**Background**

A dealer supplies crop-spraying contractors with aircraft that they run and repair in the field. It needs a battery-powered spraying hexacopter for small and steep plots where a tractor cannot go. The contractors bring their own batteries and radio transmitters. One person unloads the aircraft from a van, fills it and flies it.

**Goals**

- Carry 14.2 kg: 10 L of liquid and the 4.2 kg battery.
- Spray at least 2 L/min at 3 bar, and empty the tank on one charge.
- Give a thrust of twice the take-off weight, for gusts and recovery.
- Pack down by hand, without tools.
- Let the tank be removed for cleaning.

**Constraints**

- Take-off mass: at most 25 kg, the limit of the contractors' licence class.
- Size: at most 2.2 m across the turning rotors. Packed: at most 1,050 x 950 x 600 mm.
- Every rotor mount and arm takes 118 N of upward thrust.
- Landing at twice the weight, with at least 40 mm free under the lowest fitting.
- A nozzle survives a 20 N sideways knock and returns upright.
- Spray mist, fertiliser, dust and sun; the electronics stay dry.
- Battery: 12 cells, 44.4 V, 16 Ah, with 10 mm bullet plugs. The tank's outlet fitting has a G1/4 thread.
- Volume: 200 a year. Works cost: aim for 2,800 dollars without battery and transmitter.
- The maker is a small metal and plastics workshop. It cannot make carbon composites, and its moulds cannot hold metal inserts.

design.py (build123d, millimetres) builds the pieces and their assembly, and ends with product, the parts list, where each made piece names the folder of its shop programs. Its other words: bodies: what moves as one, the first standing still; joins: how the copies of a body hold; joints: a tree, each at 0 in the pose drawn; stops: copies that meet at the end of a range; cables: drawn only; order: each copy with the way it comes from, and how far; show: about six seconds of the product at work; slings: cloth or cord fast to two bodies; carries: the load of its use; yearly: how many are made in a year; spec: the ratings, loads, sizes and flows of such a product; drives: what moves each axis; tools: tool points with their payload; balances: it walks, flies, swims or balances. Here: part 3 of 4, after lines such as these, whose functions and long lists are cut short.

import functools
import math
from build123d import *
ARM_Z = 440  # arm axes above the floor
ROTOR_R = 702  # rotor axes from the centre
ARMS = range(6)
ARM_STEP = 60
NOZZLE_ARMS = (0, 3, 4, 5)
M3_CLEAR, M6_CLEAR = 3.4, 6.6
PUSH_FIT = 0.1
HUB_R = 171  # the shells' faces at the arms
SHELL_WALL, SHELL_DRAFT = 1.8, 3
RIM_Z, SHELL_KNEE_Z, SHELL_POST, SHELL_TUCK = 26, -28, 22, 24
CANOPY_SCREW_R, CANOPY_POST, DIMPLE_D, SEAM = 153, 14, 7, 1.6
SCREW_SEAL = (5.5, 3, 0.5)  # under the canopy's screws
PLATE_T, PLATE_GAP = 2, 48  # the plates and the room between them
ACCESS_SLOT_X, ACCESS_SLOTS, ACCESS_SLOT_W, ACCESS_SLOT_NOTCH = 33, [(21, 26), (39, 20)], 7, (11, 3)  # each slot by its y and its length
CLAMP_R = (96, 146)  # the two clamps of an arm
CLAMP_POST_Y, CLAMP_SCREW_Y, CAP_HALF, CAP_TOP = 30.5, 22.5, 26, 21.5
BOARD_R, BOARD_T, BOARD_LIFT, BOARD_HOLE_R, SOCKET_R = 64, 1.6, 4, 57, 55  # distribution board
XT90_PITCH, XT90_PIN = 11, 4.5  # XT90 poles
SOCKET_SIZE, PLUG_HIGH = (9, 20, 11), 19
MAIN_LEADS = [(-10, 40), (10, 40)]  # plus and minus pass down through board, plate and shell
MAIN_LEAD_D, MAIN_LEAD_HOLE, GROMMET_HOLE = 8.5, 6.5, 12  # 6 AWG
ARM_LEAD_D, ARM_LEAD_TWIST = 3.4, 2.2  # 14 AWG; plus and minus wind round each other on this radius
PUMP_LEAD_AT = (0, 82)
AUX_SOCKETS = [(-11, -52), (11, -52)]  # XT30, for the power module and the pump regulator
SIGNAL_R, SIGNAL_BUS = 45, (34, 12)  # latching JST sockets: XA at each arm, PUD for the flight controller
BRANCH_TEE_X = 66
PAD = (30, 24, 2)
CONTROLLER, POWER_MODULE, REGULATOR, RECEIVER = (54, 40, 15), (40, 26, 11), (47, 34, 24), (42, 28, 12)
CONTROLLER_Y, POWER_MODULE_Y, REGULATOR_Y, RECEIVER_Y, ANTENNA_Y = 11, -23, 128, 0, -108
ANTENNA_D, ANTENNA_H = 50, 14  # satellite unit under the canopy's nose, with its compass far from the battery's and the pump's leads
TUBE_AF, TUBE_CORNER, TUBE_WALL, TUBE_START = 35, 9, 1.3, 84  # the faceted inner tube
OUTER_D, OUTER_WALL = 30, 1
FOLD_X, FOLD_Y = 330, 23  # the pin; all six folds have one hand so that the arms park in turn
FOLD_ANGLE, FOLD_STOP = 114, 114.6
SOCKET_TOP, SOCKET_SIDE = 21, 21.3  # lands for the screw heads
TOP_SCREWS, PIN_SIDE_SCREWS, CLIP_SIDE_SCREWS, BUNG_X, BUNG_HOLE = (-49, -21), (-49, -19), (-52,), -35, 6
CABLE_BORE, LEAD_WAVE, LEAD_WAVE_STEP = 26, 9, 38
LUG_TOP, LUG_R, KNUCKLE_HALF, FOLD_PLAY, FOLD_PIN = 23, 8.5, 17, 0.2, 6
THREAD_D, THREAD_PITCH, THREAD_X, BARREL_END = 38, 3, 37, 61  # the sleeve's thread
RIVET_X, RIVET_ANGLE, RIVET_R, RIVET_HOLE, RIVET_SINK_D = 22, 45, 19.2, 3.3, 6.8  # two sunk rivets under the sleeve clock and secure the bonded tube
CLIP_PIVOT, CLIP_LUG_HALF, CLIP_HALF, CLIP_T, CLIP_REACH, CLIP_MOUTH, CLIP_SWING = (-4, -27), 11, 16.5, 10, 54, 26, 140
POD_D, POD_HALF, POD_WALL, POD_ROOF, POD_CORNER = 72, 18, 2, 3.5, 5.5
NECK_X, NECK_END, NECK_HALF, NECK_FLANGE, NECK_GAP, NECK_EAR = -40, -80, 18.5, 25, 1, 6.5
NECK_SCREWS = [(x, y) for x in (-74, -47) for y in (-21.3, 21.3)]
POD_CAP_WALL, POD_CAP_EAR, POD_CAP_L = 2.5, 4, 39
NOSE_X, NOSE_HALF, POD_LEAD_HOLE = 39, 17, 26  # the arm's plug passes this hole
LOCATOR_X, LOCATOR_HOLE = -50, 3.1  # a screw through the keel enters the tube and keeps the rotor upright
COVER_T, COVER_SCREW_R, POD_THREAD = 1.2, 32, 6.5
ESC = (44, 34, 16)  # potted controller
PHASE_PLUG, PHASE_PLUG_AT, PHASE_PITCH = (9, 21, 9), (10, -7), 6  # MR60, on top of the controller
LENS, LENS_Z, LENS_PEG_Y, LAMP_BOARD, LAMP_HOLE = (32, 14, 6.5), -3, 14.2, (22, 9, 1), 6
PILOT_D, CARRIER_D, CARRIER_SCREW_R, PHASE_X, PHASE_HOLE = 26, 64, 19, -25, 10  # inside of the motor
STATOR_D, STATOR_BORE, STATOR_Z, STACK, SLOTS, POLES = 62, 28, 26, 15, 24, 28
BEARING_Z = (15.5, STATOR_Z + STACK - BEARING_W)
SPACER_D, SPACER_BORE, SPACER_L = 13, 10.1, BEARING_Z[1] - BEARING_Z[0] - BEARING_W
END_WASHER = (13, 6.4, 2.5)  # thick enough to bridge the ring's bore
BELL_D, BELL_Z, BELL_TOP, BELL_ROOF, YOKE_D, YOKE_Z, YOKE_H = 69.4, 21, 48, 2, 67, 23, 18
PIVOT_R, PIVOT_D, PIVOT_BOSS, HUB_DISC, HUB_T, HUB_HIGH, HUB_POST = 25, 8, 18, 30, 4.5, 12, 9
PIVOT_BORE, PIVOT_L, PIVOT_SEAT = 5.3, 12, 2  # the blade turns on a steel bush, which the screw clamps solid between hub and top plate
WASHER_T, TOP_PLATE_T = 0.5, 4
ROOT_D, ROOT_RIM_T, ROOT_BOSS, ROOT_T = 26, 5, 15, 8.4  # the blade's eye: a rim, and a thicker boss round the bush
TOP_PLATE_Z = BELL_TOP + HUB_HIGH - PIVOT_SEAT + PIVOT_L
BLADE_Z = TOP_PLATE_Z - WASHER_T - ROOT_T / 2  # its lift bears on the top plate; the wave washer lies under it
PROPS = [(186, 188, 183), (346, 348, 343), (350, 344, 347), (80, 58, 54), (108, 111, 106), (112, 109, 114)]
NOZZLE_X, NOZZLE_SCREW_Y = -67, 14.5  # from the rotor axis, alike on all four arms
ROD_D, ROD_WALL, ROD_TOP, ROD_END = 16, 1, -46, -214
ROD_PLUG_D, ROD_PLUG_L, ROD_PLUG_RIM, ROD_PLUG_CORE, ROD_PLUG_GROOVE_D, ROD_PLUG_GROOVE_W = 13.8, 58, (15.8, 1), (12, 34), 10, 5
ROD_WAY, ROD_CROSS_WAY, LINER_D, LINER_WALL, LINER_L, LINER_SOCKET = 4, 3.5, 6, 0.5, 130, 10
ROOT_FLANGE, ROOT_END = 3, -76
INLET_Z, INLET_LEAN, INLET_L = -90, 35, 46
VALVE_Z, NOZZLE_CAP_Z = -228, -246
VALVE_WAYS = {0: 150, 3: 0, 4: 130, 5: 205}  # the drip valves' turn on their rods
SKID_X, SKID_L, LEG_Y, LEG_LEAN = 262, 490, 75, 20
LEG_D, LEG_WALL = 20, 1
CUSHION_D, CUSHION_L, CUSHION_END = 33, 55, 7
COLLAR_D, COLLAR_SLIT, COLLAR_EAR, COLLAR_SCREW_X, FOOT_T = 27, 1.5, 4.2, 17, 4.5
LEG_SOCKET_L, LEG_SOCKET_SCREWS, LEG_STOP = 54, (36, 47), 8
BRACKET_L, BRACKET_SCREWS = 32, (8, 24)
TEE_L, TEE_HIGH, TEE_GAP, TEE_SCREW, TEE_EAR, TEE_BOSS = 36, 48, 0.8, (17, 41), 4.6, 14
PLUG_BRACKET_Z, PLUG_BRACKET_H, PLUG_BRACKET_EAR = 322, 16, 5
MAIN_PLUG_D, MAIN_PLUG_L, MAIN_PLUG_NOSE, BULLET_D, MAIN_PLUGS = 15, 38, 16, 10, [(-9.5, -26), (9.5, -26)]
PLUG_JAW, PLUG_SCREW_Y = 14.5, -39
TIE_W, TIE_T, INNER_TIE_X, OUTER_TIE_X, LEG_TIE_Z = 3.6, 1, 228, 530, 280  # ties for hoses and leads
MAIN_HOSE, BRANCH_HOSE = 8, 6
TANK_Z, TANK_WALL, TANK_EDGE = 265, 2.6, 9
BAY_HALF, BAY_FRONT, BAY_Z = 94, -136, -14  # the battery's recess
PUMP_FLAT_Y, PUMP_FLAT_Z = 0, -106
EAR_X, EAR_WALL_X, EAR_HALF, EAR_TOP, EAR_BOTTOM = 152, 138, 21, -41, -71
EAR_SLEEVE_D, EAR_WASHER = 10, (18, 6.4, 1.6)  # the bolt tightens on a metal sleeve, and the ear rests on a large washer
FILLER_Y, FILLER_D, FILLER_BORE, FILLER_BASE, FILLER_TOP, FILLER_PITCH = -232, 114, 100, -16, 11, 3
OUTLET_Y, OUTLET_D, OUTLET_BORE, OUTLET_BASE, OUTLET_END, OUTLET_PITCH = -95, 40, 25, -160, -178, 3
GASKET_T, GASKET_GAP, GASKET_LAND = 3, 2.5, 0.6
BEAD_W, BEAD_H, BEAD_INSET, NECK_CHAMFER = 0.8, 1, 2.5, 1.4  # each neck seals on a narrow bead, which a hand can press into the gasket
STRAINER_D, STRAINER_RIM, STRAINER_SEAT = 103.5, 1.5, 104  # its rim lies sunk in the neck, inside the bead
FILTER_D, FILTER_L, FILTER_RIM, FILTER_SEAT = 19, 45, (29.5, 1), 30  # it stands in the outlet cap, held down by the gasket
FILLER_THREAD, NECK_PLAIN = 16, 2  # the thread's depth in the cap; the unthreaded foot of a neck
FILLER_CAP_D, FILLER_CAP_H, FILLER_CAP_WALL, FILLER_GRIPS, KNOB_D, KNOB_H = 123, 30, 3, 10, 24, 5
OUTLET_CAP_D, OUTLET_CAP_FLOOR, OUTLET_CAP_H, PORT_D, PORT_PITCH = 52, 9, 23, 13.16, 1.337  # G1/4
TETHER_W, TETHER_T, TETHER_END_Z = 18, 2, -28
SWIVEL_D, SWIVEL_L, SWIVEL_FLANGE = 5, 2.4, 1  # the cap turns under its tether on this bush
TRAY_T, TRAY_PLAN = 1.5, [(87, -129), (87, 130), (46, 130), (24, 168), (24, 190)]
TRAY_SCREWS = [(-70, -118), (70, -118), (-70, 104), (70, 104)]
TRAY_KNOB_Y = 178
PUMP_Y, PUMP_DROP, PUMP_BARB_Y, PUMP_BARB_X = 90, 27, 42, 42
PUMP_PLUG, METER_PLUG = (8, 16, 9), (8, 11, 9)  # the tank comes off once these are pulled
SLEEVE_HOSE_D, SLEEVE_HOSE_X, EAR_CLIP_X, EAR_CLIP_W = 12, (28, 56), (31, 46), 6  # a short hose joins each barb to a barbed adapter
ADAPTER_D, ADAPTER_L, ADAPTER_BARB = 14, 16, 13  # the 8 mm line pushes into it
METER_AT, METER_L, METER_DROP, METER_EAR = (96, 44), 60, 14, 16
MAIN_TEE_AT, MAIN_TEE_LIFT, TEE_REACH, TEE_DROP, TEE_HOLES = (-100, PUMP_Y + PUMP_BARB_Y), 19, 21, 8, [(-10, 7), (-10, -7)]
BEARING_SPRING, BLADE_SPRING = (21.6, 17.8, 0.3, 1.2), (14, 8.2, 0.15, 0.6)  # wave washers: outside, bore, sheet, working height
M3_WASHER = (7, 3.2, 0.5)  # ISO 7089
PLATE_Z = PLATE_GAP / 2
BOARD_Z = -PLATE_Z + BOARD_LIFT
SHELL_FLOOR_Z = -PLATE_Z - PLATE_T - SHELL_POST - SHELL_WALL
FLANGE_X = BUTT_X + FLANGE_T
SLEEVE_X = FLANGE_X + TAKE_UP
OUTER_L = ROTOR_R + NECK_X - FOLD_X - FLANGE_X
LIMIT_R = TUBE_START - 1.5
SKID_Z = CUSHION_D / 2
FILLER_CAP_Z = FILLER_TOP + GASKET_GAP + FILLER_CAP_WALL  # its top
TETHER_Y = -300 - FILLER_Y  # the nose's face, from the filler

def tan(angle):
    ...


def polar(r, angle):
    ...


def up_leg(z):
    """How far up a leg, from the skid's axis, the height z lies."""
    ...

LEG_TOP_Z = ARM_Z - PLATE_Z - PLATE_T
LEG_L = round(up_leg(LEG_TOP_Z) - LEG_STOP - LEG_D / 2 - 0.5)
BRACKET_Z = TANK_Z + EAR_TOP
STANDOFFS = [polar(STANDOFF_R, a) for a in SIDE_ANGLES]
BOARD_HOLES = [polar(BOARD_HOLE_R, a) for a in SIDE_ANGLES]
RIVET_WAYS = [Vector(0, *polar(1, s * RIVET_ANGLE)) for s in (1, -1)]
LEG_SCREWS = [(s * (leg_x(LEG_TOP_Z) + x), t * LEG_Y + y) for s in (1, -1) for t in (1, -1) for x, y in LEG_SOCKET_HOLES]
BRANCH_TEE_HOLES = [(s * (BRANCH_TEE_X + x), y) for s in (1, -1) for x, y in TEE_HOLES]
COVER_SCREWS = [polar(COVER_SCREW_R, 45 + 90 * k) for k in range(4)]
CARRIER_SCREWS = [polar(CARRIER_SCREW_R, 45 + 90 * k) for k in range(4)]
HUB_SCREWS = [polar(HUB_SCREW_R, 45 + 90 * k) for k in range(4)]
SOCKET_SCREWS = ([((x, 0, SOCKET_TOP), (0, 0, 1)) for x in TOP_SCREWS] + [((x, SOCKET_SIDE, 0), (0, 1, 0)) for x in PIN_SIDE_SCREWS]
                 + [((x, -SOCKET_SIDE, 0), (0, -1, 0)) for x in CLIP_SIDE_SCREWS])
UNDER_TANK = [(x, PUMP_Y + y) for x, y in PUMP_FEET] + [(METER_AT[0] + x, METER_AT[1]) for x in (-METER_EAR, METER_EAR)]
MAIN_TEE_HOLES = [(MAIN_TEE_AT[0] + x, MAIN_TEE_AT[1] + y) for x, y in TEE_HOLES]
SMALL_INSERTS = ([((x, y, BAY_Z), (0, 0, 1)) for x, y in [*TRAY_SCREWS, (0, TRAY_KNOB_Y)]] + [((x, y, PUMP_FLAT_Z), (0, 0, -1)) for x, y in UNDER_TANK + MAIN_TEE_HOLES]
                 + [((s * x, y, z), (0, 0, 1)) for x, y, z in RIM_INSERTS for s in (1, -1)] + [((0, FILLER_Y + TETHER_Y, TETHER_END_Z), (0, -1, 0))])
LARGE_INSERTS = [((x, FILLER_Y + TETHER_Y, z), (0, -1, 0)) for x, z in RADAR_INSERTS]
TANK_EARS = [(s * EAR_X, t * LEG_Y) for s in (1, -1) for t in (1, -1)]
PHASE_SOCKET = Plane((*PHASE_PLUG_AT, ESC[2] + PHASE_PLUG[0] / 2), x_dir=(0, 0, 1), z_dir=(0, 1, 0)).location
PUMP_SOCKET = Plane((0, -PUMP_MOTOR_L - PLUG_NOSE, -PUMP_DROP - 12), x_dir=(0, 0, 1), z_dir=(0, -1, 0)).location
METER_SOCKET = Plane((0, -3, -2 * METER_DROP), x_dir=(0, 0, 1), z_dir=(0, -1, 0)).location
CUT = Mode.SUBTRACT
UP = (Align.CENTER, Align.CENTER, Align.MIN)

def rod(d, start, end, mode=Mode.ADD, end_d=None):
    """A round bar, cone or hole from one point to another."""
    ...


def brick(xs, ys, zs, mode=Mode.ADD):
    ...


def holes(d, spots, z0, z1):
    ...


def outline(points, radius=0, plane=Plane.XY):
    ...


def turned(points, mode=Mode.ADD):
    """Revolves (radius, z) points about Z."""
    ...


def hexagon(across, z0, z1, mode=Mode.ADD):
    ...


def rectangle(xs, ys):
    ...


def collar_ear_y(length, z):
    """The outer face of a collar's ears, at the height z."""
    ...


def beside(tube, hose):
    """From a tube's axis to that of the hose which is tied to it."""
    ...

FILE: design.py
def make_barb_adapter():
    """The barb lies under z = 0, the push-in socket above it."""
    stem, body, tip = MAIN_HOSE / 2, ADAPTER_D / 2, -ADAPTER_BARB
    with BuildPart() as adapter:
        turned([(2.75, tip), (stem, tip), (stem + 0.7, tip + 3), (stem, tip + 3), (stem + 0.7, tip + 9), (stem, tip + 9), (stem, 0), (body, 0),
                (body, ADAPTER_L - 2.5), (body - 1, ADAPTER_L - 2.5), (body - 1, ADAPTER_L), (stem + 0.05, ADAPTER_L), (stem + 0.05, 2), (2.75, 2)])
    return adapter.part


def make_hose_tee(aft, fore, branch, hole=M3_CLEAR):
    """A push-in tee under z = 0 for three hose sizes: the run along Y, the branch toward +X."""
    with BuildPart() as tee:
        for end in ((0, TEE_REACH), (0, -TEE_REACH), (TEE_REACH, 0)):
            rod(14, (0, 0, -TEE_DROP), (0.88 * end[0], 0.88 * end[1], -TEE_DROP))
            rod(12, (0, 0, -TEE_DROP), (*end, -TEE_DROP))
        extrude(outline(rectangle((-14, 2), (-11, 11)), 3), -3)
        for end, d in (((0, TEE_REACH), aft), ((0, -TEE_REACH), fore), ((TEE_REACH, 0), branch)):
            rod(d + 0.1, (0, 0, -TEE_DROP), (*end, -TEE_DROP), CUT)
        holes(hole, TEE_HOLES, -3, 0)
    return tee.part


ELBOW_AXIS, ELBOW_REACH = 15.5, 23.5


def make_outlet_elbow():  # push-in elbow G1/4, 8 mm
    with BuildPart() as elbow:
        hexagon(16, 0, 5.5)
        rod(PORT_D, (0, 0, 0), (0, 0, -7))
        rod(14.6, (0, 0, 5), (0, 0, ELBOW_AXIS + 7.6))
        rod(14, (0, 0, ELBOW_AXIS), (ELBOW_REACH - 2.5, 0, ELBOW_AXIS))
        rod(12, (0, 0, ELBOW_AXIS), (ELBOW_REACH, 0, ELBOW_AXIS))
        rod(5.6, (0, 0, -7), (0, 0, ELBOW_AXIS + 3), CUT)
        rod(8.2, (0, 0, ELBOW_AXIS), (ELBOW_REACH, 0, ELBOW_AXIS), CUT)
    return elbow.part


def make_strainer():
    radius = FILLER_BORE / 2 - 0.5
    with BuildPart() as strainer:
        turned([(STRAINER_D / 2, STRAINER_RIM), (STRAINER_D / 2, 0), (radius, 0), (radius - 6, -45), (0, -45), (0, -44), (radius - 7, -44), (radius - 1, STRAINER_RIM)])
        with Locations((0, 0, -45)):
            with GridLocations(12, 12, 5, 5):
                Cylinder(3.5, 4, mode=CUT)
    return strainer.part


def make_outlet_filter():
    radius, (rim_d, rim) = FILTER_D / 2, FILTER_RIM
    with BuildPart() as cup:
        turned([(radius - 1.2, 0), (rim_d / 2, 0), (rim_d / 2, rim), (radius, rim), (radius, FILTER_L), (0, FILTER_L), (0, FILTER_L - 1.2), (radius - 1.2, FILTER_L - 1.2)])
        with Locations((0, 0, rim + GASKET_T)):
            with PolarLocations(radius, 4):
                Box(6, 10, FILTER_L - 7, align=UP, mode=CUT)
    return cup.part


def inlet_point(along):
    """A place on the axis of a rod's hose inlet, from the rod's axis at the inlet's height."""
    out, up = polar(along, 90 - INLET_LEAN)
    return -ROD_D / 2 - 3 - out, 0, up


def make_rod_inlet():
    with BuildPart() as inlet:
        Cylinder(ROD_D / 2 + 2.5, 12)
        rod(7, (ROD_D / 2 + 4, -4, 0), (ROD_D / 2 + 4, 4, 0))  # its clamp screw
        rod(8, inlet_point(-2), inlet_point(20))
        rod(13, inlet_point(18), inlet_point(INLET_L - 3))
        Cylinder(ROD_D / 2, 40, mode=CUT)
        rod(4, (0, 0, 0), inlet_point(0), CUT)
        rod(4, inlet_point(-1), inlet_point(INLET_L), CUT)
    return inlet.part


def make_inlet_collar():
    with BuildPart() as collar:
        rod(12, inlet_point(INLET_L - 3), inlet_point(INLET_L))
        rod(6.1, inlet_point(INLET_L - 3), inlet_point(INLET_L), CUT)
    return collar.part

def make_nozzle_body():
    with BuildPart() as body:
        turned([(0, ROD_END + 16), (10.5, ROD_END + 16), (10.5, ROD_END + 8), (9.5, ROD_END + 7), (9.5, VALVE_Z + 9),
                (10.5, VALVE_Z + 8), (10.5, VALVE_Z - 9), (8.5, VALVE_Z - 11), (8.5, NOZZLE_CAP_Z - 8), (0, NOZZLE_CAP_Z - 8)])
        rod(18, (0, 0, VALVE_Z), (18, 0, VALVE_Z))
        rod(24, (16, 0, VALVE_Z), (32, 0, VALVE_Z))  # the drip valve's nut
        for k in range(8):
            y, z = polar(12, 45 * k)
            rod(3, (17, y, VALVE_Z + z), (31, y, VALVE_Z + z))
        rod(12, (32, 0, VALVE_Z), (35, 0, VALVE_Z))
        rod(3, (0, -11.5, NOZZLE_CAP_Z - 2), (0, 11.5, NOZZLE_CAP_Z - 2))  # bayonet pins
        holes(ROD_D - PUSH_FIT, [(0, 0)], ROD_END, ROD_END + 16)
        holes(LINER_D - PUSH_FIT, [(0, 0)], ROD_END - LINER_SOCKET, ROD_END)
        holes(LINER_D - 2 * LINER_WALL, [(0, 0)], NOZZLE_CAP_Z - 8, ROD_END)
    return body.part


def make_nozzle_cap():
    with BuildPart() as cap:
        turned([(8.5, 0), (12, 0), (12, -13), (9.5, -16), (9.5, -20), (5, -20), (5, -12), (8.5, -12)])
        with PolarLocations(13, 2):
            with Locations((0, 0, -7)):
                Box(5, 5, 14)
        with PolarLocations(12, 6):
            with Locations((0, 0, -6)):
                Cylinder(1.3, 11)
        rod(3, (0, -15, -4), (0, 15, -4), CUT)
    return cap.part


def make_nozzle_tip():
    with BuildPart() as tip:
        turned([(3, -8), (7.5, -8), (7.5, -10), (5, -10), (5, -22), (3.5, -24), (0.5, -24), (0.5, -21), (3, -19)])
        brick((-6, 6), (-0.6, 0.6), (-25, -22.5), CUT)
    return tip.part


# ================================================================ where the pieces go, and in what order
PLACES, BODIES, JOINS, JOINTS, STOPS, DRIVES, CABLES = {}, {"frame": []}, [], [], [], [], []
WORLD, HUB, TANK = Location(), Pos(0, 0, ARM_Z), Pos(0, 0, TANK_Z)
ABOVE, BELOW, OUT, IN = (0, 0, 1), (0, 0, -1), (1, 0, 0), (-1, 0, 0)
ALONG_ARM = Plane.YZ.location  # a piece's Z along the arm, its Y up
# How far each folded blade turns on before it meets the other one, and how far past its open place the hub's post stops it
BLADE_SLACK = (3.5, 3.5, 11.2, 3.5, 3.5, 13.4)
BLADE_PAST = (127, 133.8)
SLEEVE_FREE = 6 * 360  # the sleeve has left the tongue


def point(frame, at=(0, 0, 0)):
    return [round(v, 3) for v in (frame * Pos(*at)).position]


def heading(frame, way):
    return [round(v, 5) for v in (frame * Pos(*way)).position - frame.position]


def seat(at, way=ABOVE):
    """The place of a screw, nut or insert whose head faces that way."""
    return Plane(at, z_dir=way).location


def seats(spots, z, way=ABOVE):
    return [seat((x, y, z), way) for x, y in spots]


def join(kind, first, *others):
    JOINS.extend([a, b, kind] for a in first for names in others for b in names)


class Bench:
    """A run of assembly steps, told in one frame and for one body."""

    def __init__(self, frame=WORLD, body="frame", steps=None):
        self.frame, self.body, self.steps = frame, body, [] if steps is None else steps

    def on(self, frame=WORLD, body=None):
        return Bench(self.frame * frame, body or self.body, self.steps)

    def aside(self, frame=WORLD, body=None):
        return Bench(self.frame * frame, body or self.body)

    def name(self, piece, *places):
        known = PLACES.setdefault(piece, [])
        names = [f"{piece}-{len(known) + k + 1}" for k in range(len(places or [WORLD]))]
        known.extend(self.frame * place for place in places or [WORLD])
        BODIES.setdefault(self.body, []).extend(names)
        return names

    def step(self, names, way=None, travel=0):
        self.steps.append({"put": list(names), **({"from": heading(self.frame, way), "travel": travel} if way else {})})
        return names

    def put(self, piece, *places, way=None, travel=0):
        return self.step(self.name(piece, *places), way, travel)

    def drive(self, piece, *places, travel=20):
        """Screws, nuts and inserts go in along their own axis."""
        names, ways = self.name(piece, *places), {}
        for name, place in zip(names, places):
            ways.setdefault(tuple(heading(place, ABOVE)), []).append(name)
        for way, together in ways.items():
            self.step(together, way, travel)
        return names

    def feed(self, piece, place, *moves):
        """A piece that comes round a corner; the moves lead from its place outward."""
        names = self.name(piece, place)
        self.steps.append({"put": names, "path": [heading(self.frame, move) for move in moves]})
        return names

    def tie(self, piece, place, to):
        names = self.name(piece, place)
        self.steps.append({"put": names, "in_place": "tied"})
        join("tie", names, to)

    def bolt(self, screw, head, nut, travel=20):
        """A screw through two seats, with a lock nut."""
        self.drive(screw, head, travel=travel)
        self.drive("Lock nut M3", nut, travel=8)

    def mount(self, group, other, way, travel):
        self.steps.append({"group": group, "steps": other.steps})
        self.step(["@" + group], way, travel)


def hinge(name, on, frame, at, **more):
    JOINTS.append({"name": name, "type": "hinge", "on": on, "moves": name, "at": point(frame, at), "axis": heading(frame, more.pop("axis", ABOVE)), **more})


def arm_frame(k):
    return HUB * Rot(0, 0, ARM_STEP * k)


def leg_frame(side, y):
    """On the skid's axis, with Z up the leg and X outward; side is 1 on the right and -1 on the left."""
    return Pos(side * SKID_X, y, SKID_Z) * Rot(0, 0, 90 - 90 * side) * Rot(0, -LEG_LEAN, 0)


def turn_to(angle):
    return (angle + 180) % 360 - 180


def parked(k):
    """The turn of a rotor that lays its folded blades along its arm."""
    return turn_to(ARM_STEP * k + 180 - (PROPS[k][1] + PROPS[k][2]) // 2)


def opened(k, side):
    """The turn of a blade from folded to open."""
    return PROPS[k][0] + (180 * side - 90) - PROPS[k][1 + side]


def build_motor(pod, k):
    rotor = f"rotor {k + 1}"
    motor = pod.aside()
    carrier = motor.put("Stator carrier")
    stator = motor.put("Stator", Pos(0, 0, STATOR_Z), way=ABOVE, travel=25)
    join("glue", carrier, stator)
    bell_side = motor.aside(Rot(0, 0, PROPS[k][0] - 90 - ARM_STEP * k), rotor)
    for z, way in zip(BEARING_Z, (BELOW, ABOVE)):
        if way == ABOVE:
            motor.on(body=rotor).put("Bearing spacer", Pos(0, 0, z - SPACER_L), way=ABOVE, travel=25)
            motor.put("Bearing spring", Pos(0, 0, z - BEARING_SPRING[3]), way=ABOVE, travel=12)
        outer, inner = motor.name("Bearing outer ring", Pos(0, 0, z)), bell_side.name("Bearing inner ring", Pos(0, 0, z))
        motor.step(outer + inner, way, 12)
        if way == BELOW:
            join("press", carrier, outer)
            join("glue", carrier, outer)  # retaining compound, cured at 80 C, holds the ring when the hot carrier grows
    bell = bell_side.put("Motor bell")
    magnets = bell_side.put("Magnet ring", Pos(0, 0, YOKE_Z), way=BELOW, travel=25)
    shaft = bell_side.put("Motor shaft", way=ABOVE, travel=35)
    join("glue", bell, magnets)
    join("press", shaft, bell)
    motor.mount(f"bell {k + 1}", bell_side, ABOVE, 40)
    motor.on(body=rotor).drive("Washer M6", seat((0, 0, BEARING_Z[0]), BELOW))
    join("glue", shaft, motor.on(body=rotor).drive("Button screw M6x10", seat((0, 0, BEARING_Z[0] - END_WASHER[2]), BELOW)))  # thread locker
    pod.mount(f"motor {k + 1}", motor, ABOVE, 15)
    pod.drive("Screw M3x8", *seats(CARRIER_SCREWS, POD_HALF - POD_ROOF, BELOW), travel=45)
    hinge(rotor, pod.body, pod.frame, (0, 0, STATOR_Z))
    DRIVES.append({"joint": rotor, "by": stator + magnets, "rated": 1.3, "peak": 3, "speed": 37800, "brake": False})


def build_propeller(pod, k):
    rotor = pod.on(Rot(0, 0, PROPS[k][0] - 90 - ARM_STEP * k), f"rotor {k + 1}")
    pivots = [(PIVOT_R, 0), (-PIVOT_R, 0)]
    hub = rotor.put("Propeller hub", Pos(0, 0, BELL_TOP), way=ABOVE, travel=10)
    rotor.drive("Screw M3x10", *seats(HUB_SCREWS, BELL_TOP + HUB_T))
    rotor.drive("Blade bush", *seats(pivots, TOP_PLATE_Z - PIVOT_L))
    rotor.drive("Blade spring", *seats(pivots, BELL_TOP + HUB_HIGH))
    washers = rotor.drive("Blade washer", *seats(pivots, BELL_TOP + HUB_HIGH + BLADE_SPRING[3]))
    blades = []
    for side, (x, y) in enumerate(pivots):
        place = Pos(x, y, BLADE_Z) * Rot(0, 0, 180 * side - opened(k, side))
        blades.append(rotor.on(body=f"blade {k + 1}{'ab'[side]}").name("Blade CW" if k % 2 else "Blade CCW", place))
    for side in ((0, 1) if k % 2 else (1, 0)):
        rotor.step(blades[side], ABOVE, 25)
    rotor.drive("Blade washer", *seats(pivots, BLADE_Z + ROOT_T / 2))
    rotor.put("Blade clamp", Pos(0, 0, TOP_PLATE_Z), way=ABOVE, travel=10)
    join("glue", hub, rotor.drive("Blade screw", *seats(pivots, TOP_PLATE_Z + TOP_PLATE_T), travel=30))  # thread locker
    for side, (x, y) in enumerate(pivots):
        name, way = f"blade {k + 1}{'ab'[side]}", 2 * side - 1
        ends = [-way * BLADE_SLACK[k], opened(k, side) + way * BLADE_PAST[(side + k) % 2]]
        hinge(name, rotor.body, rotor.frame, (x, y, BLADE_Z), range=sorted(ends), holds_by=[washers[side], *blades[side]])


def build_nozzle(pod, k):
    drop = pod.aside(Pos(NOZZLE_X, 0, 0))
    tube = drop.put("Nozzle rod", Pos(0, 0, ROD_TOP))
    core = drop.aside()
    plug = core.put("Rod plug", Pos(0, 0, ROD_TOP))
    liner = core.put("Rod liner", Pos(0, 0, ROD_END - LINER_SOCKET), way=BELOW, travel=15)
    drop.mount(f"liner {k + 1}", core, ABOVE, LINER_L + ROD_PLUG_L)
    join("glue", plug, tube, liner)
    inlet = drop.step(drop.name("Rod inlet", Pos(0, 0, INLET_Z)) + drop.name("Inlet collar", Pos(0, 0, INLET_Z)), ABOVE, 55)
    root = drop.put("Nozzle root", Pos(0, 0, -POD_HALF), way=ABOVE, travel=35)
    valve = drop.on(Rot(0, 0, VALVE_WAYS[k]))
    nozzle = valve.name("Nozzle body") + valve.name("Nozzle cap", Pos(0, 0, NOZZLE_CAP_Z + 2)) + valve.name("Nozzle tip", Pos(0, 0, NOZZLE_CAP_Z))
    drop.step(nozzle, BELOW, 20)
    join("clamp", tube, inlet[:1])
    join("press", tube, root, nozzle[:1])  # the nozzle's socket grips with a toothed ring
    join("press", liner, nozzle[:1])
    pod.mount(f"nozzle {k + 1}", drop, BELOW, 15)
    pod.drive("Screw M3x8", *seats([(NOZZLE_X, NOZZLE_SCREW_Y), (NOZZLE_X, -NOZZLE_SCREW_Y)], -POD_HALF - ROOT_FLANGE, BELOW), travel=12)


def build_pod(arm, k, tube):
    pod = arm.aside(Pos(ROTOR_R, 0, 0))
    body = pod.put("Pod")
    build_motor(pod, k)
    join("press", body, pod.drive("Lead bush", seat((PHASE_X, 0, POD_HALF - POD_ROOF), BELOW), travel=40))
    base = pod.aside()
    cover = base.put("Pod cover", Pos(0, 0, -POD_HALF - COVER_T))
    controller = base.put("Motor controller", Pos(0, 0, -POD_HALF), way=ABOVE, travel=10)
    join("glue", cover, controller)
    join("press", controller, base.drive("Phase plug", Pos(0, 0, -POD_HALF) * PHASE_SOCKET))
    pod.mount(f"controller {k + 1}", base, BELOW, 25)
    pod.drive("Button screw M3x6", *seats(COVER_SCREWS, -POD_HALF - COVER_T, BELOW))
    nose = Pos(NOSE_X, 0, LENS_Z) * ALONG_ARM
    join("glue", body, pod.put("Lamp board", nose, way=OUT, travel=10), pod.put("Lamp lens", nose, way=OUT, travel=10))
    arm.mount(f"pod {k + 1}", pod, OUT, 50)
    pod = arm.on(Pos(ROTOR_R, 0, 0))
    pod.drive("Button screw M3x6", seat((LOCATOR_X, 0, -POD_HALF), BELOW))
    join("clamp", tube, body, pod.put("Pod cap", Pos(NECK_END, 0, 0), way=ABOVE, travel=40))
    pod.drive("Screw M3x10", *seats(NECK_SCREWS, NECK_GAP / 2 + POD_CAP_EAR))
    if k in NOZZLE_ARMS:
        build_nozzle(pod, k)


def build_arm(hub, k):
    number, turn = k + 1, Rot(0, 0, ARM_STEP * k)
    arm = hub.aside(turn)
    tube = arm.put("Inner tube", Pos(TUBE_START, 0, 0))
    seal = arm.put("Arm seal", Pos(HUB_R - RIM_Z * tan(SHELL_DRAFT), 0, 0) * ALONG_ARM, way=IN, travel=105)
    join("press", tube, seal)
    fold = arm.on(Pos(FOLD_X, 0, 0))
    for (x, _, _), way in SOCKET_SCREWS:
        wall = Vector(x, 0, 0) + Vector(way) * (TUBE_AF / 2 - TUBE_WALL)
        join("press", tube, fold.feed("Clinch nut", seat(wall, -Vector(way)), Vector(way) * -8, (50, 0, 0)))
    fork = fold.put("Inner hinge", way=OUT, travel=55)
    fold.drive("Button screw M3x8", *[seat(at, way) for at, way in SOCKET_SCREWS])
    join("glue", tube, fork)  # injected through the bung's hole, it fills the socket's draft
    join("press", fork, fold.drive("Hinge bung", Pos(BUNG_X, 0, SOCKET_TOP)))
    clip = fold.on(body=f"clip {number}").put("Parking clip", Pos(*CLIP_PIVOT) * Rot(90, 0, 0), way=(0, -1, 0), travel=25)
    fold.drive("Screw M4x40", seat((*CLIP_PIVOT, CLIP_HALF)), travel=45)
    clip_nut = fold.drive("Lock nut M4", seat((*CLIP_PIVOT, -CLIP_HALF), BELOW))
    outer = fold.on(body=f"fold {number}")
    knuckle = outer.put("Outer hinge", way=OUT, travel=45)
    fold.drive("Fold pin", seat((0, FOLD_Y, LUG_TOP)), travel=60)
    fold.drive("Lock nut M5", seat((0, FOLD_Y, -LUG_TOP), BELOW))
    outer_tube = outer.put("Outer tube", Pos(FLANGE_X, 0, 0), way=OUT, travel=55)
    join("glue", knuckle, outer_tube)
    for way in RIVET_WAYS:
        head = seat(Vector(RIVET_X, 0, 0) + way * RIVET_R, way)
        rivet = outer.step(outer.name("Blind rivet body", head) + outer.name("Blind rivet mandrel", head), way, 15)
        join("crimp", rivet[:1], rivet[1:])
    sleeve = fold.on(body=f"sleeve {number}").put("Lock sleeve", Pos(SLEEVE_X, 0, 0) * ALONG_ARM, way=OUT, travel=OUTER_L + 5)
    build_pod(arm.on(body=outer.body), k, outer_tube)
    hub.on(turn).mount(f"arm {number}", arm, OUT, 100)
    if k in NOZZLE_ARMS:
        hub.on(turn).tie("Inner arm tie", Pos(INNER_TIE_X, 0, 0) * ALONG_ARM, tube)
        hub.on(turn, outer.body).tie("Outer arm tie", Pos(OUTER_TIE_X, 0, 0) * ALONG_ARM, outer_tube)

    clear = {f"sleeve {number}": SLEEVE_FREE, f"sleeve {(k + 1) % 6 + 1}": SLEEVE_FREE, f"fold {(k + 1) % 6 + 1}": 90, **{f"rotor {n + 1}": parked(n) for n in ARMS}}
    hinge(outer.body, "frame", fold.frame, (0, FOLD_Y, 0), range=[0, FOLD_ANGLE], after=clear)
    JOINTS.append({"name": f"sleeve {number}", "type": "screw", "on": outer.body, "moves": f"sleeve {number}", "at": point(fold.frame, (SLEEVE_X, 0, 0)), "axis": heading(fold.frame, OUT),
                   "pitch": THREAD_PITCH, "range": [0, 360 * (BARREL_END - SLEEVE_X) / THREAD_PITCH], "comes_out": True, "holds_by": sleeve + fork})
    hinge(f"clip {number}", "frame", fold.frame, (*CLIP_PIVOT, 0), range=[0, CLIP_SWING], holds_by=clip_nut + clip)
    STOPS.extend([{"joint": outer.body, "at": at, "between": knuckle + fork} for at in (0, FOLD_ANGLE)] + [{"joint": f"sleeve {number}", "at": 0, "between": sleeve + knuckle}])
    STOPS.append({"joint": f"clip {number}", "at": CLIP_SWING, "between": clip + fork})
    return tube


def stick(bench, piece, on, y, z):
    """A module on a pad of foam tape."""
    pad = bench.put("Foam pad", Pos(0, y, z), way=ABOVE, travel=60)
    join("glue", pad, on, bench.put(piece, Pos(0, y, z + PAD[2]), way=ABOVE, travel=60))


def build_hub(hub):
    under, top = -PLATE_Z - PLATE_T, PLATE_Z + PLATE_T
    lead_holes = [*MAIN_LEADS, PUMP_LEAD_AT]
    plate = hub.put("Lower plate", Pos(0, 0, under))
    join("snap", plate, hub.put("Grommet", *seats(lead_holes, -PLATE_Z), way=ABOVE, travel=10))
    clamp_places = [Rot(0, 0, ARM_STEP * k) * Pos(r, 0, 0) * ALONG_ARM for k in ARMS for r in CLAMP_R]
    clamps = hub.put("Root clamp", *clamp_places, way=ABOVE, travel=20)
    hub.drive("Button screw M3x8", *seats([point(place, (s * CLAMP_POST_Y, 0, 0))[:2] for place in clamp_places for s in (1, -1)], under, BELOW))
    hub.put("Standoff 48", *seats(STANDOFFS, -PLATE_Z), way=ABOVE, travel=55)
    hub.drive("Button screw M3x8", *seats(STANDOFFS, under, BELOW))
    limits, posts = ([polar(r, ARM_STEP * k) for k in ARMS] for r in (LIMIT_R, CANOPY_SCREW_R))
    hub.drive("Screw M3x12", *seats(limits, under, BELOW))
    hub.drive("Lock nut M3", *seats(limits, -PLATE_Z))
    join("glue", plate, hub.put("Floor seal", Pos(0, 0, under), way=BELOW, travel=15))

    power = hub.aside()
    board = power.put("Power board", Pos(0, 0, BOARD_Z))
    socket_places = [Rot(0, 0, ARM_STEP * k) * Pos(SOCKET_R, 0, BOARD_Z + BOARD_T) for k in ARMS]
    sockets = power.put("Arm socket", *socket_places, way=ABOVE, travel=10)
    join("solder", board, sockets)
    hub.put("Board spacer", *seats(BOARD_HOLES, -PLATE_Z), way=ABOVE, travel=55)
    hub.mount("power board", power, ABOVE, 55)
    hub.put("Standoff 22", *seats(BOARD_HOLES, under, BELOW), way=BELOW, travel=10)
    hub.drive("Screw M3x14", *seats(BOARD_HOLES, BOARD_Z + BOARD_T), travel=60)

    belly = hub.aside()
    shell = belly.put("Lower shell")
    join("snap", shell, belly.put("Grommet", *seats(lead_holes, SHELL_FLOOR_Z, BELOW), way=BELOW, travel=10))
    for piece, turn in (("Branch tee right", 0), ("Branch tee left", 180)):
        belly.put(piece, Rot(0, 0, turn) * Pos(BRANCH_TEE_X, 0, SHELL_FLOOR_Z), way=BELOW, travel=10)
    belly.drive("Screw M3x10", *seats(BRANCH_TEE_HOLES, SHELL_FLOOR_Z - 3, BELOW))
    belly.drive("Lock nut M3", *seats(BRANCH_TEE_HOLES, SHELL_FLOOR_Z + SHELL_WALL), travel=80)
    hub.mount("belly", belly, BELOW, 85)
    hub.drive("Button screw M3x8", *seats(BOARD_HOLES, SHELL_FLOOR_Z, BELOW))

    floor = hub.on(HUB.inverse())
    leg_sockets = {(side, y): floor.put("Leg socket", socket_frame(side, y), way=BELOW, travel=40) for side in (1, -1) for y in (LEG_Y, -LEG_Y)}
    hub.drive("Screw M3x12", *seats(LEG_SCREWS, under - FOOT_T, BELOW))
    hub.drive("Lock nut M3", *seats(LEG_SCREWS, -PLATE_Z), travel=60)
    stick(hub, "Flight controller", board, CONTROLLER_Y, BOARD_Z + BOARD_T)
    stick(hub, "Power module", board, POWER_MODULE_Y, BOARD_Z + BOARD_T)
    stick(hub, "Pump regulator", plate, REGULATOR_Y, -PLATE_Z)

    tubes = [build_arm(hub, k) for k in ARMS]
    caps = hub.put("Clamp cap", *clamp_places, way=ABOVE, travel=30)
    for k, tube in enumerate(tubes):
        join("clamp", tube, clamps[2 * k:2 * k + 2], caps[2 * k:2 * k + 2])
    hub.drive("Screw M3x20", *seats([point(place, (s * CLAMP_SCREW_Y, 0, 0))[:2] for place in clamp_places for s in (1, -1)], CAP_TOP), travel=30)
    hub.drive("Screw M3x10", *seats([polar(CLAMP_R[0], ARM_STEP * k) for k in ARMS], CAP_TOP))

    ring = hub.aside()
    deck = ring.put("Upper plate", Pos(0, 0, PLATE_Z))
    ring.put("Standoff 14", *seats(posts, top), way=ABOVE, travel=10)
    ring.drive("Button screw M3x6", *seats(posts, PLATE_Z, BELOW))
    hub.mount("upper plate", ring, ABOVE, 20)
    hub.drive("Button screw M3x8", *seats([point(place, (s * CLAMP_POST_Y, 0, 0))[:2] for place in clamp_places for s in (1, -1)], top))

    JOINS.extend([plug, socket, "press"] for plug, socket in zip(hub.put("Arm plug", *socket_places, way=ABOVE, travel=50), sockets))  # sprung contacts
    lid = hub.put("Access plate", Pos(0, 0, PLATE_Z), way=ABOVE, travel=20)
    hub.drive("Screw M3x10", *seats(STANDOFFS, top))
    stick(hub, "Receiver", lid, RECEIVER_Y, top)
    stick(hub, "Satellite unit", deck, ANTENNA_Y, top)
    join("glue", shell, hub.put("Rim seal", Pos(0, 0, RIM_Z), way=ABOVE, travel=25))
    hub.put("Canopy", Pos(0, 0, RIM_Z), way=ABOVE, travel=30)
    hub.drive("Sealing washer", *seats(posts, top + CANOPY_POST + SHELL_WALL))
    hub.drive("Screw M3x8", *seats(posts, top + CANOPY_POST + SHELL_WALL + SCREW_SEAL[2]))
    return leg_sockets


def socket_frame(side, y):
    return leg_frame(side, y) * Pos(0, 0, up_leg(LEG_TOP_Z)) * Rot(0, 180, 0)


def collar_screws(bench, length, heights):
    for z in heights:
        bench.bolt("Screw M3x16", *[seat((COLLAR_SCREW_X, s * collar_ear_y(length, z - 2), z), (0, s, 0)) for s in (1, -1)])


PLUG_BRACKET = leg_frame(-1, LEG_Y) * Pos(0, 0, up_leg(PLUG_BRACKET_Z) - PLUG_BRACKET_H)
LEG_TIES = {(side, y): leg_frame(side, y) * Pos(0, 0, up_leg(LEG_TIE_Z)) * Rot(0, 0, 0 if side * y > 0 else 180) for side, y in ((1, LEG_Y), (-1, LEG_Y), (1, -LEG_Y))}


def build_gear(bench, side, leg_sockets):
    gear = bench.aside()
    lengthwise = Pos(side * SKID_X, 0, SKID_Z) * Rot(0, -side * LEG_LEAN, 0)
    skid = gear.put("Skid", lengthwise * Pos(0, SKID_L / 2, 0) * Rot(90, 0, 0))
    for y in (LEG_Y, -LEG_Y):
        foot = gear.on(leg_frame(side, y))
        halves = foot.put("Tee half", way=OUT, travel=20)
        leg = foot.put("Leg", Pos(0, 0, up_leg(LEG_TOP_Z) - LEG_STOP - LEG_L), way=IN, travel=20)
        halves += foot.put("Tee half", Rot(0, 0, 180), way=IN, travel=20)
        for ear in (TEE_SCREW[0], -TEE_SCREW[0]):
            foot.bolt("Screw M3x16", *[seat((s * (TEE_GAP / 2 + TEE_EAR), ear, TEE_SCREW[1]), (s, 0, 0)) for s in (1, -1)])
        foot.bolt("Screw M3x35", seat((TEE_BOSS, 0, 0), OUT), seat((-TEE_BOSS, 0, 0), IN), travel=40)
        bracket = foot.on(Pos(0, 0, up_leg(BRACKET_Z)))
        join("clamp", leg, halves, bracket.put("Tank bracket", way=ABOVE, travel=210), leg_sockets[side, y])
        collar_screws(bracket, BRACKET_L, BRACKET_SCREWS)
        if (side, y) in LEG_TIES:
            gear.tie("Leg tie", LEG_TIES[side, y], leg)
        if side < 0 < y:
            holder = gear.on(PLUG_BRACKET)
            body = holder.put("Plug bracket", way=ABOVE, travel=110)
            holder.bolt("Screw M3x16", *[seat((COLLAR_SCREW_X, s * PLUG_BRACKET_EAR, PLUG_BRACKET_H / 2), (0, s, 0)) for s in (1, -1)])
            join("clamp", leg, body)
            for piece, (x, plug_y) in zip(("Main plug red", "Main plug black"), MAIN_PLUGS):
                join("clamp", body, holder.drive(piece, seat((x, plug_y, 0), BELOW), travel=35))
            holder.bolt("Screw M3x35", *[seat((s * PLUG_JAW, PLUG_SCREW_Y, PLUG_BRACKET_H / 2), (s, 0, 0)) for s in (1, -1)], travel=40)
    for s in (1, -1):
        join("press", skid, gear.put("Skid cushion", lengthwise * seat((0, s * (SKID_L / 2 + CUSHION_END), 0), (0, -s, 0)), way=(0, s, 0), travel=55))
    bench.on(leg_frame(side, 0)).mount("right gear" if side > 0 else "left gear", gear, BELOW, 55)
    for y in (LEG_Y, -LEG_Y):
        collar_screws(bench.on(socket_frame(side, y)), LEG_SOCKET_L, LEG_SOCKET_SCREWS)


OUTLET_CAP_Z = OUTLET_END - GASKET_GAP - OUTLET_CAP_FLOOR
ELBOW = Pos(0, OUTLET_Y, OUTLET_CAP_Z) * Rot(0, 0, 45) * Rot(180, 0, 0)


def build_tank(bench):
    bay = bench.aside(TANK)
    tank = bay.put("Tank")
    for piece, inserts in (("Tank insert M3", SMALL_INSERTS), ("Tank insert M4", LARGE_INSERTS)):
        join("press", tank, bay.drive(piece, *[seat(at, way) for at, way in inserts]))
    neck_ring = bay.drive("Filler neck", seat((0, FILLER_Y, FILLER_BASE)))
    join("weld", tank, neck_ring, bay.drive("Outlet neck", seat((0, OUTLET_Y, OUTLET_BASE), BELOW)))  # spin welds
    bay.put("Battery plate", Pos(0, 0, BAY_Z), way=ABOVE, travel=30)
    bay.drive("Button screw M3x8", *seats(TRAY_SCREWS, BAY_Z + TRAY_T))
    bay.drive("Plate knob", seat((0, TRAY_KNOB_Y, BAY_Z + TRAY_T)))
    filler = bay.on(Pos(0, FILLER_Y, 0))
    join("rests", filler.put("Strainer", Pos(0, 0, FILLER_TOP - BEAD_H - STRAINER_RIM), way=ABOVE, travel=50), neck_ring)
    cap, knob = filler.on(body="filler cap"), FILLER_CAP_Z + KNOB_H
    lined = cap.aside()
    lid = lined.put("Filler cap", Pos(0, 0, FILLER_CAP_Z))
    gasket = lined.put("Filler gasket", Pos(0, 0, FILLER_TOP + GASKET_GAP - GASKET_T), way=BELOW, travel=30)
    join("press", lid, gasket)  # it also catches behind the thread's crests
    cap.mount("filler cap", lined, ABOVE, 30)
    filler.put("Cap tether", Pos(0, 0, knob), way=(0, -1, 0), travel=80)
    filler.drive("Button screw M3x8", seat((0, TETHER_Y - TETHER_T, TETHER_END_Z), (0, -1, 0)))
    cap.drive("Tether bush", seat((0, 0, knob)))
    cap.drive("Button screw M3x10", seat((0, 0, knob + SWIVEL_L + SWIVEL_FLANGE)))
    JOINTS.append({"name": cap.body, "type": "screw", "on": "frame", "moves": cap.body, "at": point(filler.frame, (0, 0, FILLER_TOP)), "axis": list(ABOVE),
                   "pitch": FILLER_PITCH, "range": [0, 360 * (FILLER_THREAD - GASKET_GAP) / FILLER_PITCH], "comes_out": True})
    STOPS.append({"joint": cap.body, "at": 0, "between": gasket + neck_ring})
    outlet = bay.aside()
    outlet.put("Outlet cap", Pos(0, OUTLET_Y, OUTLET_CAP_Z))
    outlet.put("Outlet filter", Pos(0, OUTLET_Y, OUTLET_END - GASKET_GAP - FILTER_RIM[1]), way=ABOVE, travel=20)
    outlet.put("Outlet gasket", Pos(0, OUTLET_Y, OUTLET_END - GASKET_GAP), way=ABOVE, travel=FILTER_L)
    outlet.drive("Outlet elbow", ELBOW)
    bay.mount("outlet", outlet, BELOW, FILTER_L + 5)
    under, pump_place = bay.on(Pos(0, 0, PUMP_FLAT_Z)), Pos(0, PUMP_Y, 0)
    pump = under.step(under.name("Pump", pump_place) + under.on(body="pump").name("Pump rotor", pump_place), BELOW, 20)
    meter = under.put("Flow meter", Pos(*METER_AT), way=BELOW, travel=20)
    under.drive("Washer M3", *seats(UNDER_TANK, -3, BELOW))
    under.drive("Screw M3x8", *seats(UNDER_TANK, -3 - M3_WASHER[2], BELOW))
    for s in (1, -1):
        barb = under.on(Pos(0, PUMP_Y + PUMP_BARB_Y, -PUMP_DROP) * Rot(0, 0, 90 - 90 * s) * ALONG_ARM)
        hose = barb.put("Barb hose", Pos(0, 0, SLEEVE_HOSE_X[0]), way=ABOVE, travel=20)
        join("press", hose, pump[:1])
        for x in EAR_CLIP_X:
            join("clamp", hose, barb.put("Ear clip", Pos(0, 0, x), way=ABOVE, travel=30))
        join("press", hose, barb.put("Barb adapter", Pos(0, 0, SLEEVE_HOSE_X[1]), way=ABOVE, travel=20))
    under.drive("Tee spacer", *seats(MAIN_TEE_HOLES, 0, BELOW))
    under.put("Main tee", Pos(*MAIN_TEE_AT, -MAIN_TEE_LIFT), way=BELOW, travel=20)
    under.drive("Screw M3x30", *seats(MAIN_TEE_HOLES, -MAIN_TEE_LIFT - 3, BELOW), travel=35)
    hinge("pump", "frame", under.frame, (0, PUMP_Y, -PUMP_DROP), axis=(0, 1, 0))
    DRIVES.append({"joint": "pump", "by": pump, "rated": 0.14, "peak": 0.2, "speed": 18000, "brake": False})
    bench.mount("tank", bay, BELOW, 300)
    ears = bench.on(TANK)
    ears.drive("Ear sleeve", *seats(TANK_EARS, EAR_TOP, BELOW), travel=40)
    ears.drive("Ear washer", *seats(TANK_EARS, EAR_BOTTOM, BELOW))
    for x, y in TANK_EARS:
        ears.feed("Lock nut M6", Pos(x, y, EAR_TOP + FOOT_T), (0, 0, 15), (-math.copysign(5, x), 0, 30), (0, math.copysign(250, y), 0))
    ears.drive("Screw M6x45", *seats(TANK_EARS, EAR_BOTTOM - EAR_WASHER[2], BELOW), travel=50)
    for piece, socket, mouth in (("Pump plug", pump[:1], pump_place * PUMP_SOCKET), ("Meter plug", meter, Pos(*METER_AT) * METER_SOCKET)):
        join("press", socket, ears.drive(piece, Pos(0, 0, PUMP_FLAT_Z) * mouth))


LINE = Bench()
LEG_SOCKETS = build_hub(LINE.on(HUB))

for SIDE in (1, -1):
    build_gear(LINE, SIDE, LEG_SOCKETS)
build_tank(LINE)
for K in ARMS:
    build_propeller(LINE.on(arm_frame(K) * Pos(ROTOR_R, 0, 0)), K)


# ================================================================ cables and hoses
# 44.4 V, 83 A in hover and 315 A peak: 12-cell battery (the operator's, not fitted), polarised 10 mm bullet plugs (400 A peak), 6 AWG leads, power board.
#   As on such aircraft there is no main fuse: each controller limits its current. Pulling the plugs cuts all drives; the radio's disarm command stops the motors.
# 44.4 V, 13.5 A in hover and 52 A peak, six times: XT90 socket, a twisted 14 AWG pair through the arm, 80 A controller.
#   Three phases, 25 A at the rated torque and 57 A peak: MR60 plug, 14 AWG leads with a loop that lets the cover down, motor.
# 12 V, 0.04 A, six times: the motor controller's lamp socket, lamp lead, lamp board.
# 12 V, 5 A and 7 A peak: 3.15 A fuse, XT30 socket, pump regulator, pump lead, XT60 plug, pump.
# 5 V, 3 A: 1 A fuse, XT30 socket, power module, flight controller; this feeds the receiver, the satellite unit and the flow meter through their leads.
# Signals, in keyed and latching JST plugs: flight controller, bus lead, power board, one lead to each motor controller; one command lead to the pump regulator.
# Liquid, 2.4 L/min at 3 bar, which takes 0.12 N m: tank, 100 mesh filter, elbow, flow meter, pump with its bypass, main tee, 8 mm hoses up the rear legs,
#   branch tees, 6 mm hoses under the arms, the rods' liners, tip strainers, nozzles.
def way_points(frame, *stops, body="frame"):
    return [[body, point(frame, at), heading(frame, Vector(way).normalized())] for at, way in stops]


def cable(d, finish, *runs):
    CABLES.append({"d": d, "finish": finish, "through": [stop for run in runs for stop in run]})


AFT, FORE, HOSE = (0, 1, 0), (0, -1, 0), "black rubber"
BOARD_TOP = BOARD_Z + BOARD_T
PLUG_TOP, CONTROLLER_TOP, MODULE_TOP = BOARD_TOP + PLUG_HIGH, BOARD_TOP + PAD[2] + CONTROLLER[2], BOARD_TOP + PAD[2] + POWER_MODULE[2]
PORT_Y = CONTROLLER_Y + CONTROLLER[1] / 2 - 6
ESC_TOP = ESC[2] - POD_HALF


def wire_arm(k):
    arm, outer = arm_frame(k), f"fold {k + 1}"
    pod = arm * Pos(ROTOR_R, 0, 0)

    def through_arm(radius, turn):
        """The leads wind round a line that snakes in both tubes, which gives them the 45 of slack that the fold takes."""
        near, far = ([(x, 0, LEAD_WAVE * (-1) ** n) for n, x in enumerate(range(start, end, LEAD_WAVE_STEP))] for start, end in ((124, 280), (390, 600)))
        line = [*near, (FOLD_X - 8, 3, 0), (FOLD_X + 24, 3, 0), *far, (ROTOR_R - 70, 0, -2), (ROTOR_R - ESC[0] / 2, 0, -7)]
        stops = [(Vector(at) + (0, *polar(radius, turn - 90 * n)), OUT) for n, at in enumerate(line, 2)]
        return way_points(arm, *stops[:len(near) + 1]) + way_points(arm, *stops[len(near) + 1:], body=outer)

    for s, colour in ((1, "red"), (-1, "black")):
        cable(ARM_LEAD_D, colour + " rubber", way_points(arm, ((SOCKET_R, s * XT90_PITCH / 2, PLUG_TOP), ABOVE), ((SOCKET_R + 14, s * ARM_LEAD_TWIST, PLUG_TOP + 13), OUT),
                                                         ((CLAMP_R[0], 0, 5 - s * ARM_LEAD_TWIST), OUT)), through_arm(ARM_LEAD_TWIST, 90 - 90 * s))
    cable(2, "grey rubber", way_points(arm, ((SIGNAL_R, 0, BOARD_TOP), ABOVE), ((SIGNAL_R, 0, -2), ABOVE), ((SIGNAL_R + 8, 0, 6), OUT)), through_arm(ARM_LEAD_TWIST, 90))
    plug_x, plug_y, plug_z = point(Pos(0, 0, -POD_HALF) * PHASE_SOCKET, (0, 0, PHASE_PLUG[2]))
    for n in (-1, 0, 1):
        x, y = polar(2.1, 60 + 120 * n)
        cable(ARM_LEAD_D, "black rubber", way_points(pod, ((plug_x + n * PHASE_PITCH, plug_y, plug_z), AFT), ((-9 + 3 * n, 17 + 4 * n, plug_z - 2), (-1, -0.3, 0)),
                                                     ((PHASE_X + x, y, POD_HALF - 2), ABOVE), ((PHASE_X + x, y, STATOR_Z - 2.5), ABOVE), body=outer))
    cable(1.6, "red rubber", way_points(pod, ((-16, -6, ESC_TOP), ABOVE), ((-2, -20, 8), OUT), ((20, -11, 9), (1, 1, 0)),
                                        ((NOSE_X - 4, 0, LENS_Z), OUT), ((NOSE_X, 0, LENS_Z), OUT), body=outer))
    if k in NOZZLE_ARMS:
        side = 1 if k in (0, 5) else -1
        if k % 3:
            start = way_points(HUB, ((side * BRANCH_TEE_X, -TEE_REACH, SHELL_FLOOR_Z - TEE_DROP), FORE), ((side * BRANCH_TEE_X, -95, SHELL_FLOOR_Z - 5), FORE))
        else:
            start = way_points(arm, ((BRANCH_TEE_X + TEE_REACH, 0, SHELL_FLOOR_Z - TEE_DROP), OUT))
        inlet, down = inlet_point(INLET_L), Vector(inlet_point(0)) - Vector(inlet_point(1))
        near, far = -beside(TUBE_AF, BRANCH_HOSE), -beside(OUTER_D, BRANCH_HOSE)
        past_pin = FOLD_Y - 9  # here the fold doesn't stretch the hose
        cable(BRANCH_HOSE, HOSE, start, way_points(arm, ((155, 0, SHELL_FLOOR_Z - 4), OUT), ((INNER_TIE_X, 0, near), OUT), ((275, 4, -26), (1, 0.2, -0.1)), ((FOLD_X - 10, past_pin, -30), OUT)),
              way_points(arm, ((FOLD_X + 30, past_pin, -30), OUT), ((FOLD_X + 115, 0, -28), OUT), ((OUTER_TIE_X - 15, 0, far), OUT), ((OUTER_TIE_X + 25, 0, far), OUT),
                         ((ROTOR_R + NOZZLE_X + inlet[0], 0, INLET_Z + inlet[2]), down), body=outer))


def wire_hub():
    for (x, y), plug, colour in zip(MAIN_LEADS, MAIN_PLUGS, ("red", "black")):
        cable(MAIN_LEAD_D, colour + " rubber", way_points(HUB, ((x, y, BOARD_Z), BELOW), ((x, y, SHELL_FLOOR_Z), BELOW), ((x - 22, y + 24, -80), (-1, 1.1, 0))),
              way_points(PLUG_BRACKET, ((*plug, MAIN_PLUG_L - MAIN_PLUG_NOSE), BELOW)))
    regulator_y, lead_y, deck = REGULATOR_Y - REGULATOR[1] / 2, PUMP_LEAD_AT[1], PLATE_Z + PLATE_T + PAD[2] + 6
    (left, aux_y), (right, _) = AUX_SOCKETS
    cable(2.5, "red rubber", way_points(HUB, ((left, aux_y, BOARD_TOP), ABOVE), ((left, aux_y, MODULE_TOP + 2), ABOVE),
                                        ((left, aux_y + 10, MODULE_TOP + 12), AFT), ((left, aux_y + 20, MODULE_TOP), BELOW)))
    cable(3, "red rubber", way_points(HUB, ((right, aux_y, BOARD_TOP), ABOVE), ((right, aux_y, 2), ABOVE), ((right, aux_y + 16, 18), AFT), ((right, 50, 18), AFT), ((right, regulator_y, -8), AFT)))
    cable(2, "yellow rubber", way_points(HUB, ((8, -14, MODULE_TOP), ABOVE), ((8, -14, CONTROLLER_TOP), ABOVE), ((8, -7, CONTROLLER_TOP + 7), AFT), ((8, 0, CONTROLLER_TOP), BELOW)))
    cable(1.2, "grey rubber", way_points(HUB, ((*SIGNAL_BUS, BOARD_TOP), ABOVE), ((*SIGNAL_BUS, CONTROLLER_TOP), ABOVE),
                                         ((27, 17, CONTROLLER_TOP + 9), (-1, 0.7, 0)), ((15, PORT_Y, CONTROLLER_TOP - 1), BELOW)))
    cable(2, "grey rubber", way_points(HUB, ((-15, PORT_Y, CONTROLLER_TOP - 1), ABOVE), ((-14, PORT_Y + 14, 12), AFT), ((-9, 70, 10), AFT), ((-10, regulator_y, -6), AFT)))
    (near_slot, _), (far_slot, _) = ACCESS_SLOTS
    cable(2, "black rubber", way_points(HUB, ((5, PORT_Y, CONTROLLER_TOP - 1), ABOVE), ((13, 10, 12), (0.5, -1, 0)), ((ACCESS_SLOT_X, -far_slot, PLATE_Z + 1), ABOVE),
                                        ((ACCESS_SLOT_X - 8, -far_slot - 9, deck), (-1, -1, 0)), ((0, ANTENNA_Y + ANTENNA_D / 2, deck), FORE)))
    cable(2, "black rubber", way_points(HUB, ((-5, PORT_Y, CONTROLLER_TOP - 1), ABOVE), ((-22, near_slot, 13), IN), ((-ACCESS_SLOT_X - 4, near_slot, PLATE_Z + 1), ABOVE),
                                        ((-ACCESS_SLOT_X - 4, near_slot - 10, deck), FORE), ((-RECEIVER[0] / 2, RECEIVER_Y, deck), OUT)))
    tied = (point(LEG_TIES[1, -LEG_Y], (0, -beside(LEG_D, 4), 0)), heading(LEG_TIES[1, -LEG_Y], ABOVE))
    climb = [((150, -48, 150), (1, 0, 0.9)), ((190, -48, 222), (-0.25, 0, 1)), tied, ((140, -50, 350), (-0.5, 0, 1)), ((90, -25, 366), (-1, 1, 0)), ((14, lead_y - 18, 366), (-0.6, 1, 0))]
    under = TANK * Pos(0, 0, PUMP_FLAT_Z)
    cable(4, "black rubber", way_points(under * Pos(0, PUMP_Y, 0) * PUMP_SOCKET, ((0, 0, PUMP_PLUG[2]), ABOVE)), way_points(WORLD, ((40, -22, 102), (1, -0.4, -0.1)), *climb),
          way_points(HUB, ((1.5, lead_y, SHELL_FLOOR_Z - 4), ABOVE), ((1.5, lead_y, -PLATE_Z + 3), ABOVE), ((1.5, lead_y + 14, -7), AFT), ((1.5, regulator_y, -7), AFT)))
    cable(2, "grey rubber", way_points(under * Pos(*METER_AT) * METER_SOCKET, ((0, 0, METER_PLUG[2]), ABOVE)), way_points(WORLD, *[((x - 2, y + 3, z - 3), way) for (x, y, z), way in climb]),
          way_points(HUB, ((-2, lead_y, SHELL_FLOOR_Z - 4), ABOVE), ((-2, lead_y, -5), ABOVE), ((-4, lead_y - 20, 14), FORE), ((-9, PORT_Y + 14, 14), FORE), ((-10, PORT_Y, CONTROLLER_TOP - 1), BELOW)))


def plumb():
    under = TANK * Pos(0, 0, PUMP_FLAT_Z)
    (meter_x, meter_y), (tee_x, barb_y), tee_z, hose_x = METER_AT, MAIN_TEE_AT, -MAIN_TEE_LIFT - TEE_DROP, SLEEVE_HOSE_X[1] + ADAPTER_L
    cable(MAIN_HOSE, HOSE, way_points(TANK * ELBOW, ((ELBOW_REACH, 0, ELBOW_AXIS), OUT)), way_points(under, ((meter_x, meter_y - METER_L / 2, -METER_DROP), AFT)))
    cable(MAIN_HOSE, HOSE, way_points(under, ((meter_x, meter_y + METER_L / 2, -METER_DROP), AFT), ((meter_x + 3, barb_y - 28, -METER_DROP - 6), (0, 1, -0.3)),
                                      ((hose_x, barb_y, -PUMP_DROP), IN)))
    cable(MAIN_HOSE, HOSE, way_points(under, ((-hose_x, barb_y, -PUMP_DROP), IN), ((tee_x + TEE_REACH, barb_y, tee_z), IN)))
    starts = {-1: [((tee_x, barb_y - TEE_REACH, tee_z), FORE), ((tee_x - 42, 60, -12), (-1, -0.4, 0.5))],
              1: [((tee_x, barb_y + TEE_REACH, tee_z), AFT), ((tee_x + 35, 188, tee_z + 4), OUT), ((70, 188, -12), OUT), ((160, 70, 5), (0.8, -0.5, 0.8))]}
    for s, start in starts.items():
        cable(MAIN_HOSE, HOSE, way_points(under, *start), way_points(WORLD, ((s * 190, 46, 222), (-s * 0.25, 0, 1))), way_points(LEG_TIES[s, LEG_Y], ((0, -beside(LEG_D, MAIN_HOSE), 0), ABOVE)),
              way_points(WORLD, ((s * 146, 48, 335), (-s * 0.45, 0, 1)), ((s * 100, 56, 374), (-s, 0, 0.1))),
              way_points(HUB, ((s * BRANCH_TEE_X, TEE_REACH, SHELL_FLOOR_Z - TEE_DROP), FORE)))


for K in ARMS:
    wire_arm(K)
wire_hub()
plumb()


# ================================================================ the product
def made(folder, material, finish, **more):
    return {"folder": folder, "material": material, "finish": finish, **more}


def unit(name, material, finish, grams, **more):
    return {"bought": name, "material": material, "finish": finish, "grams": grams, **more}


def thread(male, d, pitch, start, end):
    return {"male": male, "d": d, "pitch": pitch, "from": list(start), "to": list(end)}


def standoff(length):
    return unit(f"aluminium standoff M3 x {length:.0f}, female-female", "aluminium", "black anodised", round(0.052 * length, 1), threads=[thread(False, 3, 0.5, (0, 0, 0), (0, 0, length))])


def standard(name, finish="stainless steel"):
    return {"bought": name, "finish": finish}


ALUMINIUM, NYLON, LAMINATE = "aluminium 6061-T6", "PA6-GF30", "phenolic laminate"
BLACK, ANODISED, MILKY = "#1b1d21 plastic", "black anodised", "#d9dcdc plastic"
MOTOR_SET = "outrunner motor set 6215, 180 rpm/V, 44 V, wound stator and magnet ring"
PUMP_UNIT = "DC motor 12 V 60 W with diaphragm pump head, 5 L/min, 4 bar bypass valve, 8 mm barbs, XT60 socket, feet with 4.5 holes"
NOZZLE_UNIT = "flat fan spray nozzle 110-015 with 100 mesh tip strainer, drip valve, bayonet cap, and 6 mm push-in inlet in a socket for a 16 mm rod, 10 bar"
INLET_UNIT = "saddle clamp for 16 mm tube, with O-ring and push-in inlet for 6 mm hose"
RIVET_UNIT = "countersunk aluminium blind rivet ISO 15978, 3.2 x 10, set in a stack of 5.3"
PIECES = {
    "Canopy": made("canopy", "ASA", "white plastic"),
    "Lower shell": made("lower_shell", "ASA", "#15181e plastic"),
    "Upper plate": made("upper_plate", LAMINATE, BLACK),
    "Access plate": made("access_plate", LAMINATE, BLACK),
    "Lower plate": made("lower_plate", LAMINATE, BLACK),
    "Root clamp": made("root_clamp", ALUMINIUM, ANODISED),
